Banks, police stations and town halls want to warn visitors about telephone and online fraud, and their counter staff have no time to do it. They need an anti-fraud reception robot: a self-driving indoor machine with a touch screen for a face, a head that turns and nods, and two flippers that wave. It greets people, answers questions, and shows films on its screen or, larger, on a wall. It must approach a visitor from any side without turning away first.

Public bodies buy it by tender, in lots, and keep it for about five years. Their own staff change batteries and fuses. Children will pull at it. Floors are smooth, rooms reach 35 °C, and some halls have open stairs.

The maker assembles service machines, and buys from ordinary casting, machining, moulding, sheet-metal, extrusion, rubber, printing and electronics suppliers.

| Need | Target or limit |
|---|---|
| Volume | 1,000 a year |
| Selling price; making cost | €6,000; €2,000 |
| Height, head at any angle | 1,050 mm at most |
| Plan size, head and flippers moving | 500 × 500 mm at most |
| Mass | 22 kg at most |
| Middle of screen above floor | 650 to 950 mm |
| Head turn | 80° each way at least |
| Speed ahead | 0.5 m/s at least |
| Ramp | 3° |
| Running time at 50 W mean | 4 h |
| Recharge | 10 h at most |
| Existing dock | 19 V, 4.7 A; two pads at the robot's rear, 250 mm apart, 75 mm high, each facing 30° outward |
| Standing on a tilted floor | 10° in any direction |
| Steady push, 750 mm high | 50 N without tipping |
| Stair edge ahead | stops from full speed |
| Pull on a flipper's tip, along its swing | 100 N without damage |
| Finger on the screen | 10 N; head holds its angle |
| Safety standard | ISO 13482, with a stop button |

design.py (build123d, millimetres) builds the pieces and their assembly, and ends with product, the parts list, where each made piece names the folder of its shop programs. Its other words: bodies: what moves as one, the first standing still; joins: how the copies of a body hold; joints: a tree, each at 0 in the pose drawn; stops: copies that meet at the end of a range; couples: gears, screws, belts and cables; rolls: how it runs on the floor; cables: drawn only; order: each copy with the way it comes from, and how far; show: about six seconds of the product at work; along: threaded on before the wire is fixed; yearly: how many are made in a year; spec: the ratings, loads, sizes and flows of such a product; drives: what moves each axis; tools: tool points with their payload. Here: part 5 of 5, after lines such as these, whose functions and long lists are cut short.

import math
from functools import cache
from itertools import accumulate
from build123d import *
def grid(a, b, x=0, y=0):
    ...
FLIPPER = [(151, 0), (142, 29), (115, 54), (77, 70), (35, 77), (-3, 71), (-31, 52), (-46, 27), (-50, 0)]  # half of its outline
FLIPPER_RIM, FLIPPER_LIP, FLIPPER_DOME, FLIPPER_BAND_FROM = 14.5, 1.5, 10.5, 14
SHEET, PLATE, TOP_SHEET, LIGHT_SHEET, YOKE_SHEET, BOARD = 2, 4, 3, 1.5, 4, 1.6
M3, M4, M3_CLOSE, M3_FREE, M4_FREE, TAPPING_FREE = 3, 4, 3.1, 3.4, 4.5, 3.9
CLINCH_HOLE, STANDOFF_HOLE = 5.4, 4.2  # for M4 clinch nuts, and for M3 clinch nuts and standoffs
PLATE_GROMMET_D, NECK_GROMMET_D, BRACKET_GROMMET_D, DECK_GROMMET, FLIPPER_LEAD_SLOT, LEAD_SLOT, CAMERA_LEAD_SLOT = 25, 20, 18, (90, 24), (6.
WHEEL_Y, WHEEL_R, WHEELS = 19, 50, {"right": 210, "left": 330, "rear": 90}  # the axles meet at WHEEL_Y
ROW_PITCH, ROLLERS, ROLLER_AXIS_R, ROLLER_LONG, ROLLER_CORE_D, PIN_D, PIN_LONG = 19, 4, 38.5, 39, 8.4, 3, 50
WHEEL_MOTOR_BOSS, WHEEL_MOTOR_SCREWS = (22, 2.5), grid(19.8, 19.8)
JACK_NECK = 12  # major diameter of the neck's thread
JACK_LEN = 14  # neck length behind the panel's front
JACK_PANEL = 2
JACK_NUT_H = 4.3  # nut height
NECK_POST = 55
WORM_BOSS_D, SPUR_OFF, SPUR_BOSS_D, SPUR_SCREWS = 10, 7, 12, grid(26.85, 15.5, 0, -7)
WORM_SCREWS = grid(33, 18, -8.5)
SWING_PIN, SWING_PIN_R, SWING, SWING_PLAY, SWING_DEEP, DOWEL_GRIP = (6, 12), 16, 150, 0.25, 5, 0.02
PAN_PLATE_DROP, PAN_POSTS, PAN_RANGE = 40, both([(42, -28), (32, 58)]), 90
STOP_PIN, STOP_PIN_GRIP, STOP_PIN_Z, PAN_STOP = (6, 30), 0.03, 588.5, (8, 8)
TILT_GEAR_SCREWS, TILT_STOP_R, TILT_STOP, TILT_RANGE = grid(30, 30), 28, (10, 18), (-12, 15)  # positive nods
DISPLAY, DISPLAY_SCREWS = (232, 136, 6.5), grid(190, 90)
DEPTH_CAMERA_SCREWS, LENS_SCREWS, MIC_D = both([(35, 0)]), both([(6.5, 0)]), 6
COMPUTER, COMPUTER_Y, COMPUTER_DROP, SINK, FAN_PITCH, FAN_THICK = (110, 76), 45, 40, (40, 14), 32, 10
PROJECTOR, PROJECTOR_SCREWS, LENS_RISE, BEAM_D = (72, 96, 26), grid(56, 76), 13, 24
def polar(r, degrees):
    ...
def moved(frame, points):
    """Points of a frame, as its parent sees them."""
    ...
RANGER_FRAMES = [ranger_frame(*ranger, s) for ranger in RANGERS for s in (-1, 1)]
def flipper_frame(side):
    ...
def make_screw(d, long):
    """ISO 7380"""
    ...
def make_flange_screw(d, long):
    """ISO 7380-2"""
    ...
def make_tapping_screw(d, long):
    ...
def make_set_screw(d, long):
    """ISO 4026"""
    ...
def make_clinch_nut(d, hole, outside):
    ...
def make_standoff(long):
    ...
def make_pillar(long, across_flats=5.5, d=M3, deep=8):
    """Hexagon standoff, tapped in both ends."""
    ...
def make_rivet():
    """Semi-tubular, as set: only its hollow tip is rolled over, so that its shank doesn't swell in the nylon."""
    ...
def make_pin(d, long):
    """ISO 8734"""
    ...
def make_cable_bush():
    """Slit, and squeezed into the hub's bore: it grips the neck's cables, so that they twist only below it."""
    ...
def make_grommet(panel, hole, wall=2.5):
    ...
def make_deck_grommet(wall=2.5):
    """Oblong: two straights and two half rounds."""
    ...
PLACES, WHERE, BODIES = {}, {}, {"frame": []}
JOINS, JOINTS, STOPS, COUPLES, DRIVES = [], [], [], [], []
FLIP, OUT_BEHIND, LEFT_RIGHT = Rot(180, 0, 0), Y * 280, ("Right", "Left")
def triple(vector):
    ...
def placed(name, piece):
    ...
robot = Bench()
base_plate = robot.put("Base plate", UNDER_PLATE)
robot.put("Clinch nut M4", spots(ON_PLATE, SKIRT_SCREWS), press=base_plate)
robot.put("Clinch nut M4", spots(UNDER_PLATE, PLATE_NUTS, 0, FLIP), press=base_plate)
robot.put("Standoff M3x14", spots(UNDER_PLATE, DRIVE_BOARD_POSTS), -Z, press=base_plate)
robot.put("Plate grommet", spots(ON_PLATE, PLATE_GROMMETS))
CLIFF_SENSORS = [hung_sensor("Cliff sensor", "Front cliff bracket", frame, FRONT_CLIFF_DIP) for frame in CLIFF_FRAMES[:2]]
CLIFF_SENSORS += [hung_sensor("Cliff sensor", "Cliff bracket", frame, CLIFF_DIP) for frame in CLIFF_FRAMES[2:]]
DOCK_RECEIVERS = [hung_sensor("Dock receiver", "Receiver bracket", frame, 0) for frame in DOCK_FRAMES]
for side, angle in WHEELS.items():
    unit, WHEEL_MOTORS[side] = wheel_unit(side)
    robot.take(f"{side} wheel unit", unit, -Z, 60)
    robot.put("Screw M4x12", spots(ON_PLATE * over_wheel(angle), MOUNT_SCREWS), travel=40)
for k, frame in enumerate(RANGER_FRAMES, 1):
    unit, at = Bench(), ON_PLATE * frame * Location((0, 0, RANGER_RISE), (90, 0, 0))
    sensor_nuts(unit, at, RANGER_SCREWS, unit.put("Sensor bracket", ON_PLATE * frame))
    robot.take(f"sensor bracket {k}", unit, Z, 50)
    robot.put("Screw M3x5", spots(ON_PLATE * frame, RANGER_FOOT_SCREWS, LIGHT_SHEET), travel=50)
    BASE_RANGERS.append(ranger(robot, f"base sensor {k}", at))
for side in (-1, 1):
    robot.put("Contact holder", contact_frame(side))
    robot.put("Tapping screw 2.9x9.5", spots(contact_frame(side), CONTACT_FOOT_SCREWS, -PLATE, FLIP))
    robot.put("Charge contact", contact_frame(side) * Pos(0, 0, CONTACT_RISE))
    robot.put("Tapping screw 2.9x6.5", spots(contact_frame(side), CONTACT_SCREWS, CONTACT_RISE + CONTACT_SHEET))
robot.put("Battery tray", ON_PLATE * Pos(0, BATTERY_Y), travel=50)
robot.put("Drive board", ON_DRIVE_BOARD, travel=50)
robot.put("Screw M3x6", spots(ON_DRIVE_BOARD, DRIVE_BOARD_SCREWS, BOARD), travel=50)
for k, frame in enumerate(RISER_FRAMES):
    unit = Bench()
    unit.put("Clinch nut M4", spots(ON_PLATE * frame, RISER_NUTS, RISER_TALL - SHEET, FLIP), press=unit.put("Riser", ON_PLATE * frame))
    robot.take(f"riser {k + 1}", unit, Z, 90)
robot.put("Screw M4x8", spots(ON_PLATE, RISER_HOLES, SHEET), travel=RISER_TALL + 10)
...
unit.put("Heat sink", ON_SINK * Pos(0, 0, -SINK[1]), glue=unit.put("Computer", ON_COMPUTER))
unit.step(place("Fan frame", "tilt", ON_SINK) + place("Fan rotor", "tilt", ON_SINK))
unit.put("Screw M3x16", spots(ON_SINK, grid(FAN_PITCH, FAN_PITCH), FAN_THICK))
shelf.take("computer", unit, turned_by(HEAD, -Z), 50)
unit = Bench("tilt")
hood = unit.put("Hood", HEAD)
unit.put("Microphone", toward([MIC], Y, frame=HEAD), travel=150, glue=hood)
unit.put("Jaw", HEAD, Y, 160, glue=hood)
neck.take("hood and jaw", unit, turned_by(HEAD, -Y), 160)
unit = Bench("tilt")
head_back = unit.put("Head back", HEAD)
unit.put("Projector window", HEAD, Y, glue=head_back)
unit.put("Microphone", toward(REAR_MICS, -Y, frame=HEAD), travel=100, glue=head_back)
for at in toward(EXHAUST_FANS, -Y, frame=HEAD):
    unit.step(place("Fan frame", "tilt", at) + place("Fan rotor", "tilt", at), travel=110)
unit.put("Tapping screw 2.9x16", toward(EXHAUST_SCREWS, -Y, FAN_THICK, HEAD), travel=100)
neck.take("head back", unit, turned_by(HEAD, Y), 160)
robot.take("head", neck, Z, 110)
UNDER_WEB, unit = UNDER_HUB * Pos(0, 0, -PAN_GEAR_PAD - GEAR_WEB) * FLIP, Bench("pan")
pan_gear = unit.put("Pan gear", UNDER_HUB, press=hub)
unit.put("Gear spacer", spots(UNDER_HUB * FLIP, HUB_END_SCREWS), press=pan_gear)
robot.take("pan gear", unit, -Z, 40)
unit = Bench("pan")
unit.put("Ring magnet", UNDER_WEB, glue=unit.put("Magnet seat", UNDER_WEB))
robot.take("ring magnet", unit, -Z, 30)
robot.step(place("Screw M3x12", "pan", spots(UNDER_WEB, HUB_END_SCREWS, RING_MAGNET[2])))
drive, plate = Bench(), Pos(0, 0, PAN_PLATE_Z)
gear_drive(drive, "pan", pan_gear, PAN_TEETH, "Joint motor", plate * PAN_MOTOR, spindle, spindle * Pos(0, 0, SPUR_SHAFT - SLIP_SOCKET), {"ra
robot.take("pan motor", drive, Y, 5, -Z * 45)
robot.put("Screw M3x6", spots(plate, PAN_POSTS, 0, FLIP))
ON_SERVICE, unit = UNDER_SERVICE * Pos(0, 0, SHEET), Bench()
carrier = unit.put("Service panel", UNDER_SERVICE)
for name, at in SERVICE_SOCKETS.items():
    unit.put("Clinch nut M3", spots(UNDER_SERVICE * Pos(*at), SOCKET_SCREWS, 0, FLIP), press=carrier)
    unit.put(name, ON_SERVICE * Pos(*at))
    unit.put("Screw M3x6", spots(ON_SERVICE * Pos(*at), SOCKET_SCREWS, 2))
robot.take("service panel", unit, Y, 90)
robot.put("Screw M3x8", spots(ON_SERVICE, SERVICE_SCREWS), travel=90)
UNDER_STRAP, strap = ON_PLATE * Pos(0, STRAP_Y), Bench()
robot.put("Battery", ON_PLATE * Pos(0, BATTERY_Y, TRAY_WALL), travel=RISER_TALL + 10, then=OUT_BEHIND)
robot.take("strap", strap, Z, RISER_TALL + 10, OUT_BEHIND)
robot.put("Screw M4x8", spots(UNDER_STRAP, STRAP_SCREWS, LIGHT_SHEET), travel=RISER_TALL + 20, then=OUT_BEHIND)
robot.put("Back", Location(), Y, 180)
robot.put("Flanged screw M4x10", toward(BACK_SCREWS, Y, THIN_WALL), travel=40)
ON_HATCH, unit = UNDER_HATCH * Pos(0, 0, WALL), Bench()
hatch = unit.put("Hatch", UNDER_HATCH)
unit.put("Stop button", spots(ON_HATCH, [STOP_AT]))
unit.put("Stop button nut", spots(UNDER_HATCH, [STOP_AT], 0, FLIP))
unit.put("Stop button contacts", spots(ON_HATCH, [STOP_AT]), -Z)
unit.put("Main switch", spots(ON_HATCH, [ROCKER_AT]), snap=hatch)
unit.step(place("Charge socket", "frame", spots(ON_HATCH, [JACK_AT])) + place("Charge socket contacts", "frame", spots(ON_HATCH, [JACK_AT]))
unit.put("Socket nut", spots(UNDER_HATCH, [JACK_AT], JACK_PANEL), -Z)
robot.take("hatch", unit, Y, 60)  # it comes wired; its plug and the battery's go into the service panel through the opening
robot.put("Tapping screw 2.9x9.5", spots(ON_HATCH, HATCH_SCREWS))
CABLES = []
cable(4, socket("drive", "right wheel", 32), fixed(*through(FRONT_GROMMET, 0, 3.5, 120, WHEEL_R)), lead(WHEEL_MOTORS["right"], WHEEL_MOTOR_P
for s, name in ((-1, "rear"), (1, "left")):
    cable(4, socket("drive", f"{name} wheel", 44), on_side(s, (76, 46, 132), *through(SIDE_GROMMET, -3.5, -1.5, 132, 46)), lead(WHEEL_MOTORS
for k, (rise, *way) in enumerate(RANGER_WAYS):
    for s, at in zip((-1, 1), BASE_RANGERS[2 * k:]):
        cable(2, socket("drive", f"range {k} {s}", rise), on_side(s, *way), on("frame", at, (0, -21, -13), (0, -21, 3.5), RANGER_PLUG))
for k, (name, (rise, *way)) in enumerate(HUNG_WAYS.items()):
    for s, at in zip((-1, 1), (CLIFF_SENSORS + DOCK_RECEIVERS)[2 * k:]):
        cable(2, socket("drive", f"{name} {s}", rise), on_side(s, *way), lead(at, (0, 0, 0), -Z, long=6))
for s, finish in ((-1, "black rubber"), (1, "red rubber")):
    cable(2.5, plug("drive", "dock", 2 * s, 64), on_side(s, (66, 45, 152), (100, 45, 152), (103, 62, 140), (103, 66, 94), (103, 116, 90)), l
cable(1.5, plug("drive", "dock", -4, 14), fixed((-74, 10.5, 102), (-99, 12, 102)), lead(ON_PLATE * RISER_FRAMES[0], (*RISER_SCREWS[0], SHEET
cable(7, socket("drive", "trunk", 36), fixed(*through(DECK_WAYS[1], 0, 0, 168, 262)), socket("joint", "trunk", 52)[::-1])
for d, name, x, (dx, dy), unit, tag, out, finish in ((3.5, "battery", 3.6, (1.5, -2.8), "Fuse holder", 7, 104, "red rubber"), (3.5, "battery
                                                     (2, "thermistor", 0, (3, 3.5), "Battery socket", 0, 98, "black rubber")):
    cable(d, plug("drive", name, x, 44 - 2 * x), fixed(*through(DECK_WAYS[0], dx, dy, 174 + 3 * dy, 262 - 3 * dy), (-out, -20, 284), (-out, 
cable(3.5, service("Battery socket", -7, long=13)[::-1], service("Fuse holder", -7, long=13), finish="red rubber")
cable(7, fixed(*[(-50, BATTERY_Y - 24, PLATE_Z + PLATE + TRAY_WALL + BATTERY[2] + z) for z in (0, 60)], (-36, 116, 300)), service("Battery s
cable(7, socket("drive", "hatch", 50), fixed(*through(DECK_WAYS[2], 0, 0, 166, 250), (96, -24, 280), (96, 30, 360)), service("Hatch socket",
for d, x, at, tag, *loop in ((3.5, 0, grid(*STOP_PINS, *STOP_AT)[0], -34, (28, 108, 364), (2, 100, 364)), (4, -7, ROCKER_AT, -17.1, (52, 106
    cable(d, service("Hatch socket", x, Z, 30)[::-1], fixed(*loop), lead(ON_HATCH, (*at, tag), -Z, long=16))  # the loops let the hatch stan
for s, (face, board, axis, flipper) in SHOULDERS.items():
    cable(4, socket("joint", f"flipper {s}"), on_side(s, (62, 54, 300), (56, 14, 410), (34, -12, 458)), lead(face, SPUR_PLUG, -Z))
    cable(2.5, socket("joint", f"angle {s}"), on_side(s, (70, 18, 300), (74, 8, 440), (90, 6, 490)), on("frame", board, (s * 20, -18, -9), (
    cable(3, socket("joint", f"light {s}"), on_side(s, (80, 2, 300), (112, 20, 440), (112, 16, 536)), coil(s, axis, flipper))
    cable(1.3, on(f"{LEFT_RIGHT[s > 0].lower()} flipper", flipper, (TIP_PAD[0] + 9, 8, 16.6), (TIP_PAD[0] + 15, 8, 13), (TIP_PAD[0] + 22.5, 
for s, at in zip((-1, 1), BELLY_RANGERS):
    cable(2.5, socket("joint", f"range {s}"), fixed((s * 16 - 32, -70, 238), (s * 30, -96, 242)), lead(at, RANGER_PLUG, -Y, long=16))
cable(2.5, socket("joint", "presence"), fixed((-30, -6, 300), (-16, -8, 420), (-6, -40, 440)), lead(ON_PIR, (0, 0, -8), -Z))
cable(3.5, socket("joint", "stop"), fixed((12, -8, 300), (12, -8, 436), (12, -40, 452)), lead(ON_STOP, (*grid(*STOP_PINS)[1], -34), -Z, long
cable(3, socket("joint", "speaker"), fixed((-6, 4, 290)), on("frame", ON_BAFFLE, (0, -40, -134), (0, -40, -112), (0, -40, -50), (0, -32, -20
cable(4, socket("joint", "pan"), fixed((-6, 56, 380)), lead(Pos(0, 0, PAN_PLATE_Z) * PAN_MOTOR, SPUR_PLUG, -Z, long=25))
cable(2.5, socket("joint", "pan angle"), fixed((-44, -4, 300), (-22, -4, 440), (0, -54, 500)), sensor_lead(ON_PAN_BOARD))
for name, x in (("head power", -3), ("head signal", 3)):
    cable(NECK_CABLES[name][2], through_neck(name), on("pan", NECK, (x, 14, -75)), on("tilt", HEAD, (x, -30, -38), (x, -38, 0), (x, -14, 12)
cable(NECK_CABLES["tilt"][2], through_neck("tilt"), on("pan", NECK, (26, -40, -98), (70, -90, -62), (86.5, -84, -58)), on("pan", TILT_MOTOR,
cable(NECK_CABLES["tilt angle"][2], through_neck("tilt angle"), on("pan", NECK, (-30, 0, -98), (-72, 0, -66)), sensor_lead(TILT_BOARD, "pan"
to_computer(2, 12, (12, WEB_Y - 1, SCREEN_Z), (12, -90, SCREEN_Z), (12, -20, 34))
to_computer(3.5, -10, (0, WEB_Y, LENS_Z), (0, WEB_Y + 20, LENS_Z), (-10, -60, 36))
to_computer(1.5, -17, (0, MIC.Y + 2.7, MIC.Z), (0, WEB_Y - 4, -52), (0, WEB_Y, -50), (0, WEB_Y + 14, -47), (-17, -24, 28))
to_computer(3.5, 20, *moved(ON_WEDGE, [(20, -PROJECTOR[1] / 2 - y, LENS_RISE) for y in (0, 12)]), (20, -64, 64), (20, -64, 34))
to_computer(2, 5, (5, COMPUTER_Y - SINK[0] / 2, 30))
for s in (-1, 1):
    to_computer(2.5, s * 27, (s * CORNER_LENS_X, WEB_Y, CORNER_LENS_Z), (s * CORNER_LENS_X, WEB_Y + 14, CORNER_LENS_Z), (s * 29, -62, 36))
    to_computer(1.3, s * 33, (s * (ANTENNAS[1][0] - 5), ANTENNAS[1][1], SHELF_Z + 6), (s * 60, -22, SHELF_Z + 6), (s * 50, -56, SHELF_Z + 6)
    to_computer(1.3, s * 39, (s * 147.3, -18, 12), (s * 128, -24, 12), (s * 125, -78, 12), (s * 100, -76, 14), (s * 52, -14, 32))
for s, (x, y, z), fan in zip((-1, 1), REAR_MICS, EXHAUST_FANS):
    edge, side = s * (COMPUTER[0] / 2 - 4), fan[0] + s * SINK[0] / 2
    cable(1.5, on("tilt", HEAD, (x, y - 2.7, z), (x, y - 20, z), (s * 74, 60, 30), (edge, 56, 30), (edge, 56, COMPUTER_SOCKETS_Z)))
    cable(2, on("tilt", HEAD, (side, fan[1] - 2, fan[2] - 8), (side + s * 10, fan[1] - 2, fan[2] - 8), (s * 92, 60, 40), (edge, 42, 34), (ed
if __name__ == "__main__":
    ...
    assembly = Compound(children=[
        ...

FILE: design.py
        *placed("Stop pin 6x12", make_pin(*SWING_PIN)),  # Stop pin 6x12
        *placed("Stop pin 6x30", make_pin(*STOP_PIN)),  # Stop pin 6x30
        *placed("Cable bush", make_cable_bush()),  # Cable bush
        *placed("Roller pin", make_pin(PIN_D, PIN_LONG)),  # Roller pin
        *placed("Rivet", make_rivet()),  # Rivet
        *placed("Clinch nut M3", make_clinch_nut(M3, STANDOFF_HOLE, 6.3)),  # Clinch nut M3
        *placed("Clinch nut M4", make_clinch_nut(M4, CLINCH_HOLE, 7.9)),  # Clinch nut M4
        *placed("Plate grommet", make_grommet(PLATE, PLATE_GROMMET_D)),  # Plate grommet
        *placed("Deck grommet", make_deck_grommet()),  # Deck grommet
        *placed("Neck grommet", make_grommet(SHEET, NECK_GROMMET_D)),  # Neck grommet
        *placed("Shoulder grommet", make_grommet(SHEET, BRACKET_GROMMET_D, 1.5)),  # Shoulder grommet
        *placed("Pillar M3x40", make_pillar(PAN_PLATE_DROP)),  # Pillar M3x40
        *placed("Pillar M3x55", make_pillar(NECK_POST)),  # Pillar M3x55
        *placed("Set screw M3", make_set_screw(3, 4)),  # Set screw M3
        *placed("Set screw M4", make_set_screw(4, 5)),  # Set screw M4
        *placed("Screw M3x5", make_screw(3, 5)),  # Screw M3x5
        *placed("Screw M3x6", make_screw(3, 6)),  # Screw M3x6
        *placed("Screw M3x8", make_screw(3, 8)),  # Screw M3x8
        *placed("Screw M3x12", make_screw(3, 12)),  # Screw M3x12
        *placed("Screw M3x16", make_screw(3, 16)),  # Screw M3x16
        *placed("Screw M4x8", make_screw(4, 8)),  # Screw M4x8
        *placed("Screw M4x10", make_screw(4, 10)),  # Screw M4x10
        *placed("Screw M4x12", make_screw(4, 12)),  # Screw M4x12
        *placed("Screw M4x20", make_screw(4, 20)),  # Screw M4x20
        *placed("Screw M4x25", make_screw(4, 25)),  # Screw M4x25
        *placed("Flanged screw M3x10", make_flange_screw(3, 10)),  # Flanged screw M3x10
        *placed("Flanged screw M4x10", make_flange_screw(4, 10)),  # Flanged screw M4x10
        *placed("Standoff M3x8", make_standoff(8)),  # Standoff M3x8
        *placed("Standoff M3x14", make_standoff(14)),  # Standoff M3x14
        *placed("Standoff M3x22", make_standoff(22)),  # Standoff M3x22
        *placed("Tapping screw 2.9x6.5", make_tapping_screw(2.9, 6.5)),  # Tapping screw 2.9x6.5
        *placed("Tapping screw 2.9x9.5", make_tapping_screw(2.9, 9.5)),  # Tapping screw 2.9x9.5
        *placed("Tapping screw 2.9x16", make_tapping_screw(2.9, 16)),  # Tapping screw 2.9x16
        *placed("Tapping screw 3.5x9.5", make_tapping_screw(3.5, 9.5)),  # Tapping screw 3.5x9.5
        *placed("Tapping screw 3.5x13", make_tapping_screw(3.5, 13)),  # Tapping screw 3.5x13
    ])


def made(material, finish, *names, **more):
    return {name: {"folder": name.lower().replace(" ", "_"), "material": material, "finish": finish, **more} for name in names}


def thread(d, mouth, end, at=(0, 0), male=False):
    return {"male": male, "d": d, "pitch": {M3: 0.5, M4: 0.7}[d], "from": [*at, mouth], "to": [*at, end]}


def bought(name, material, finish, grams, *holes, **more):
    """holes: (points, mouth's z, end's z) of its M3 threads."""
    threads = [thread(M3, mouth, end, at) for points, mouth, end in holes for at in points]
    return {"bought": name, "material": material, "finish": finish, "grams": grams, **({"threads": threads} if threads else {}), **more}


def pillar(long, grams):
    return bought(f"brass hexagon pillar M3 x {long}, tapped at both ends", "brass", "brass", grams, ([(0, 0)], 0, 8), ([(0, 0)], long, long - 8))


WHEEL_MOTOR_NAME = "planetary gear motor 36 mm, 12 V, 110 rpm, 1.5 N m, 2 A, encoder"
JOINT_MOTOR_NAME = "gear motor 37 mm, 12 V, 35 rpm, 0.7 N m, encoder"
TILT_MOTOR_NAME = "worm gear motor JGY-370, 12 V, 30 rpm, 0.5 N m"
JACK_NAME = "DC barrel socket, panel 5.5 x 2.5, M12, 24 V 5 A"
STOP_NAME, FAN_NAME, PAN_BEARING_NAME = "latching emergency stop switch for a 16 mm hole, 2 NC, 5 A", "axial fan 40 x 40 x 10, 5 V, 0.5 W, 11 m3/h", "ball bearing 6806-2RS, 30 x 42 x 7"
STANDARD = {"Screw": "ISO7380", "Tapping screw": "TAPPING", "Standoff": "STANDOFF"}

TYRES = {side: [copy for body, copies in BODIES.items() if body.startswith(side) for copy in copies if "tyre" in copy] for side in WHEELS}

product = {
    "name": "Reception robot",
    "yearly": 1000,
    "pieces": {
        **made("ABS", "white plastic", "Skirt", "Collar", "Neck ring", "Hood", "Ear", "Flipper tray", *[f"{s} {n}" for s in LEFT_RIGHT for n in ("side panel", "flipper shell")]),
        **made("ABS", "#cdbb98 paint", "Base cover", "Belly", "Back", "Hatch", "Bow tie", "Jaw", "Head back", *[f"{s} flipper tip" for s in LEFT_RIGHT]),
        **made("ABS", "black plastic", "Woofer baffle", "Woofer box", "Battery tray"),
        **made("PC", "black plastic", "Base band", "Rear window", "Slot window", *[f"{s} cliff window" for s in LEFT_RIGHT]),  # dyed, not pigmented: an infrared-passing grade, 88% at 850 nm
        **made("PC", "smoked translucent black plastic", "Flipper band"),  # a neutral smoke tint that passes 25% of visible light at 2.5 mm: black when dark, and the strip shines through
        **made("HDPE", "black plastic", "Round window"),
        **made("PC", "clear", "Projector window"),
        **made("PA6-GF30", "black plastic", "Wheel star"),
        **made("PA6", "black plastic", "Roller core", "Contact holder"),
        **made("TPU", "black rubber", "Roller tyre"),
        **made("acetal (POM)", "white plastic", "Shoulder gear", "Pan gear", "Tilt gear"),
        **made("galvanised steel DX51D", "zinc steel", "Riser", "Battery strap", "Sensor bracket", "Cliff bracket", "Front cliff bracket", "Receiver bracket", "Lower deck", "Sensor bar", "Shoulder bracket",
               "Flipper washer", "Clutch plate", "Shoulder motor plate", "Pan motor plate"),
        **made("mild steel S235", "zinc steel", "Base plate", "Yoke"),
        **made("aluminium 5052-H32", "aluminium", "Post", "Service panel", "Top deck", "Head frame", "Shelf", "Projector wedge"),  # what stands high is light
        **made("phosphor bronze", "nickel", "Charge contact"),
        **made("foam", "black foam", "Battery pad", "Woofer gasket", "Sensor baffle"),
        **made("felt", "grey felt", "Dust ring"),
        **made("aluminium 6061-T6", "aluminium", "Motor mount", "Bearing mount", "Shoulder housing", "Pan housing", "Pan hub", "Pan spacer", "Magnet seat", "Bearing holder"),
        **made("brass C360", "brass", "Slip pinion"),
        **made("free-cutting steel 11SMnPb30", "blackened steel", "Wheel axle", "Pinion", "Pinion hub", "Sleeve", "Shoulder shaft", "Pivot"),
        **made("FR4", "green", "Drive board", "Joint board", "Angle board", "Pan board"),
        "Wheel motor": bought(WHEEL_MOTOR_NAME, "steel and zinc", "steel", 409, (WHEEL_MOTOR_SCREWS, 0, -7)),
        "Wheel motor shaft": bought(WHEEL_MOTOR_NAME, "steel C45", "steel", 11),
        "Joint motor": bought(JOINT_MOTOR_NAME, "steel", "zinc steel", 175, (SPUR_SCREWS, 0, -5)),
        "Joint motor shaft": bought(JOINT_MOTOR_NAME, "steel", "steel", 7),
        "Tilt motor": bought(TILT_MOTOR_NAME, "zinc alloy", "zinc alloy", 147, (WORM_SCREWS, 0, -5)),
        "Tilt motor shaft": bought(TILT_MOTOR_NAME, "steel", "steel", 8.6),
        **{f"Bearing {kind} {ring} ring": {"bought": f"BEARING {kind}"} for kind in ("608", "688") for ring in ("outer", "inner")},
        "Bearing 6806 outer ring": bought(PAN_BEARING_NAME, "bearing steel", "ground steel", 15),
        "Bearing 6806 inner ring": bought(PAN_BEARING_NAME, "bearing steel", "ground steel", 10),
        "Battery": bought("lithium-ion battery pack 4S8P, 14.8 V, 20 Ah, with protection board and thermistor", "cells in a shrink sleeve", "blue plastic", 1550),
        "Range sensor": bought("infrared range sensor GP2Y0A21, 5 V, 0.15 W", "ABS", "black plastic", 3.6),
        "Cliff sensor": bought("infrared time-of-flight cliff sensor with hood and analogue output, 5 V, 0.1 W", "ABS", "black plastic", 3),
        "Dock receiver": bought("38 kHz infrared homing receiver with hood, 3.3 V, 0.01 W", "ABS", "black plastic", 2),
        "Presence sensor": bought("passive infrared presence sensor module, 5 V, 0.01 W", "glass epoxy board", "white plastic", 6),
        "Woofer": bought("full-range loudspeaker 102 mm, 90 Hz to 18 kHz, 87 dB, 4 ohm, 15 W", "steel, ferrite and paper", "black paper", 272),
        "Stop button": bought(STOP_NAME, "pa6", "red plastic", 11, threads=[{"male": True, "d": 16, "pitch": 1, "from": [0, 0, -9.5], "to": [0, 0, -0.5]}]),
        "Stop button nut": bought(STOP_NAME, "pa6", "grey plastic", 1.5, threads=[{"male": False, "d": 16, "pitch": 1, "from": [0, 0, 0], "to": [0, 0, 4]}]),
        "Stop button contacts": bought(STOP_NAME, "pa6", "grey plastic", 5),
        "Main switch": {"bought": "SWITCH rocker"},  # rated 10 A
        "Charge socket": bought(JACK_NAME, "pa6, glass-filled", "black plastic", 2.01, threads=[{"male": True, "d": JACK_NECK, "pitch": 1, "from": [0, 0, -JACK_LEN], "to": [0, 0, 0]}]),
        "Charge socket contacts": bought(JACK_NAME, "brass, nickel-plated", "nickel", 0.55),
        "Socket nut": bought(JACK_NAME, "brass, nickel-plated", "nickel", 2.07, threads=[{"male": False, "d": JACK_NECK, "pitch": 1, "from": [0, 0, -JACK_PANEL - JACK_NUT_H], "to": [0, 0, -JACK_PANEL]}]),
        "Battery socket": bought("keyed panel socket with two 30 A poles and two signal pins", "pa6", "yellow plastic", 9),
        "Fuse holder": bought("panel fuse holder with blade fuse 20 A, 32 V", "pa6", "black plastic", 9),
        "Hatch socket": bought("keyed latching panel socket, 8 poles, 8 A", "pa6", "black plastic", 7),
        "Display": bought("10.1 inch touch display with cover glass, 5 V, 3 W", "glass", "#15161c plastic", 330, (DISPLAY_SCREWS, 0, 6)),
        "Depth camera": bought("depth camera module with two microphones, USB, 5 V, 1.5 W", "ABS", "black plastic", 28, (DEPTH_CAMERA_SCREWS, 0, 6)),
        "Camera": bought("8 megapixel camera module, USB, 5 V, 0.6 W", "ABS", "black plastic", 5, (LENS_SCREWS, 0, 6)),
        "Lamp": bought("white LED fill light module, 5 V, 0.5 W", "aluminium", "chrome", 5, (LENS_SCREWS, 0, 6)),
        "Microphone": bought("electret microphone 6 mm with leads, -42 dB", "aluminium", "black", 0.25),
        "Computer": bought("Android single-board computer with Wi-Fi, CAN and a processor for five microphones, 12 V, 8 W", "glass epoxy board", "green", 75),
        "Heat sink": bought("finned heat sink 40 x 40 x 14, with thermal adhesive", "aluminium", "black anodised aluminium", 36, (grid(FAN_PITCH, FAN_PITCH), SINK[1], SINK[1] - 8)),
        "Fan frame": bought(FAN_NAME, "pbt, glass-filled", "black plastic", 10),
        "Fan rotor": bought(FAN_NAME, "pbt, glass-filled", "dark grey plastic", 6.8),
        "Projector": bought("DLP projector module 720p with its own fan, 12 V, 15 W", "aluminium", "dark grey paint", 230, (PROJECTOR_SCREWS, 0, 6)),
        "Antenna": bought("2.4 GHz stub antenna with M3 foot", "ABS", "black plastic", 6, ([(0, 0)], 0, 6)),
        "Touch foil": bought("self-adhesive foil touch pad 60 mm with its own capacitive controller, 3.3 V, 0.01 W", "copper", "copper", 2, flexible=True),
        "Tip foil": bought("self-adhesive copper foil touch electrode, 26 mm", "copper", "copper", 0.5, flexible=True),
        "Light strip": bought("self-adhesive flexible LED strip 5 mm with a capacitive touch controller, 5 V, 1 W", "polyimide", "white plastic", 3, flexible=True),
        "Magnet": bought("disc magnet 4 x 3, magnetised across, neodymium N42", "neodymium", "nickel", 0.28),
        "Ring magnet": bought("ring magnet 41 x 32 x 3, magnetised across, bonded neodymium", "bonded neodymium", "dark grey", 9),
        "Disc spring": bought("disc spring DIN 2093 B, 16 x 8.2 x 0.6, 410 N", "spring steel 51CrV4", "phosphated, dark grey", 0.7, flexible=True),
        "Lock nut M8": {"bought": "ISO7040 M8"},
        **{name: bought(f"steel round spacer M4 x {long}, plain, outside {d}", "steel", "zinc steel", grams) for name, (d, long), grams in (("Pan stop", PAN_STOP, 2.2), ("Tilt stop", TILT_STOP, 9))},
        **{name: bought(f"hardened dowel pin {d} m6 x {long}, steel, ISO 8734", "bearing steel", "ground steel", grams) for name, (d, long), grams in
           (("Roller pin", (PIN_D, PIN_LONG), 2.8), ("Stop pin 6x12", SWING_PIN, 2.6), ("Stop pin 6x30", STOP_PIN, 6.6))},
        "Gear spacer": bought("steel round spacer M3 x 3.5, plain, outside 5", "steel", "zinc steel", 0.3),
        "Cable bush": bought("slit sealing insert for four cables, 4.5, 4, 3 and 2.5 mm, outside 17", "rubber", "black rubber", 1.5),
        "Rivet": bought("semi-tubular rivet 3 x 8, oval head, steel, grips 6.2", "steel", "zinc steel", 0.48, set=True),
        "Clinch nut M3": {"bought": "CLINCH M3"},
        "Clinch nut M4": {"bought": "CLINCH M4"},
        "Plate grommet": bought("open cable grommet, 25 mm hole, 4 mm panel", "rubber", "black rubber", 2.5),
        "Deck grommet": bought("oblong open cable grommet, 90 x 24 mm hole, 2 mm panel", "rubber", "black rubber", 5),
        "Neck grommet": bought("open cable grommet, 20 mm hole, 2 mm panel", "rubber", "black rubber", 2),
        "Shoulder grommet": bought("open cable grommet, 18 mm hole, 2 mm panel", "rubber", "black rubber", 0.8),
        "Pillar M3x40": pillar(PAN_PLATE_DROP, 8.2),
        "Pillar M3x55": pillar(NECK_POST, 11.5),
        **{f"Flanged screw M{d}x10": bought(f"flanged button head screw M{d} x 10, ISO 7380-2, with a nylon locking patch", "steel", "zinc steel", grams, threads=[thread(d, 0, -10, male=True)])
           for d, grams in ((M3, 0.8), (M4, 1.6))},
        "Set screw M3": {"bought": "ISO4026 M3x4"},
        "Set screw M4": {"bought": "ISO4026 M4x5"},
        **{name: {"bought": f"{STANDARD[kind]} {size}"} for name in PLACES for kind, _, size in [name.rpartition(" ")] if kind in STANDARD},
    },
    "bodies": BODIES,
    "joins": JOINS,
    "joints": JOINTS,
    "stops": STOPS,
    "couples": COUPLES,
    "drives": DRIVES,
    "tools": [{"on": f"{name} flipper tip-1", "at": triple(moved(flipper_frame(side), [(*FLIPPER[0], FLIPPER_RIM)])[0]), "payload_kg": 0} for side, name in zip((-1, 1), LEFT_RIGHT)],
    # Rails, all from the 14.8 V 20 Ah battery through the 20 A fuse on the service panel; the peak is 16 A:
    #   motor rail, 14.8 V, 12 A: through two 16 A relays in series, each dropped by its own contact of either stop button; the controller reads both lines and
    #     both relays, closes the second only after a precharge, and closes neither if one has welded or the charger is plugged in; the bridges chop it to 12 V
    #   torso's motor rail, 14.8 V, 3.1 A: from the motor rail through a 5 A fuse of its own, before the trunk's 10 A plug and 0.75 mm2 core
    #   switched rail, 14.8 V, 4 A: from the battery through an ideal diode, or at 18 V from the charge inlet while that is live; then a 5 A fuse and the 10 A main switch;
    #     it feeds the converters, runs on in the trunk, and comes back by two cores of it, through the belly's stop button and then the hatch's, to the relays' coils
    #   12 V, 3 A: synchronous converter on the joint board, by the head's power lead to the computer, which feeds the projector; the robot docks at 13.6 V, before this rail sags
    #   5 V, 3 A and 3.3 V, 0.3 A: converters on each of the two boards, for sensors, encoders, lights and the amplifier; the computer makes its own
    #   charge, 19 V, 4.7 A: from the dock's contacts or the socket; 1 A runs the standing robot, and 2.9 A the drive board's charger, whose 2.9 A all go into the pack:
    #     it holds 16.8 V, ends at a tenth of its current after about 8 hours, reads the pack's thermistor and tells the controller; the projector stays off until then
    # Drive board: three DRV8871 (2.9 A limit, for plugs of 3 A) for the wheel motors, each cable with the encoder's four cores; twelve range sensors and six cliff
    #   sensors through two multiplexers; two dock receivers on timer inputs; the dock's and the socket's voltage on inputs; battery and hatch cables to the service panel
    # Joint board: four DRV8871 (0.8 A limit) for both flippers, pan and tilt; three encoders in their motors' cables; three angle boards, the pan board, two range sensors
    #   and the presence sensor on inputs; each flipper's light strip and touch pad by a coil round its shoulder; the loudspeaker's amplifier; CAN bus in the trunk and in the
    #   head's signal lead, which also carries both audio channels and their own ground
    # Computer: display, depth camera with two microphones, camera, lamp, three more microphones, projector, three fans, antennas and touch pads, each on its own lead
    "cables": CABLES,
    "order": robot.steps,
    "rolls": {"along": triple((*polar(1, 250), 0)), "wheels": [[f"{side} wheel", *TYRES[side]] for side in WHEELS]},
    "show": [
        {"move": {"roll": 300, "pan": 50, "tilt": -10, "right shoulder": -75, "left shoulder": -78}, "seconds": 1.5},
        {"move": {"pan": 7, "tilt": 0, "right shoulder": 85}, "seconds": 1.5},
        {"move": {"tilt": 14, "right shoulder": 40}, "seconds": 0.8},
        {"move": {"pan": -45, "tilt": -6, "right shoulder": 85, "left shoulder": 60}, "seconds": 1.5},
        {"move": {"roll": 0, "pan": 0, "tilt": 0, "right shoulder": 0, "left shoulder": 0}, "seconds": 1.2},
    ],
    "spec": {"size": [None, None, 910], "grams": 19000, "volts": 14.8, "watts": 50, "run_hours": 4},
}
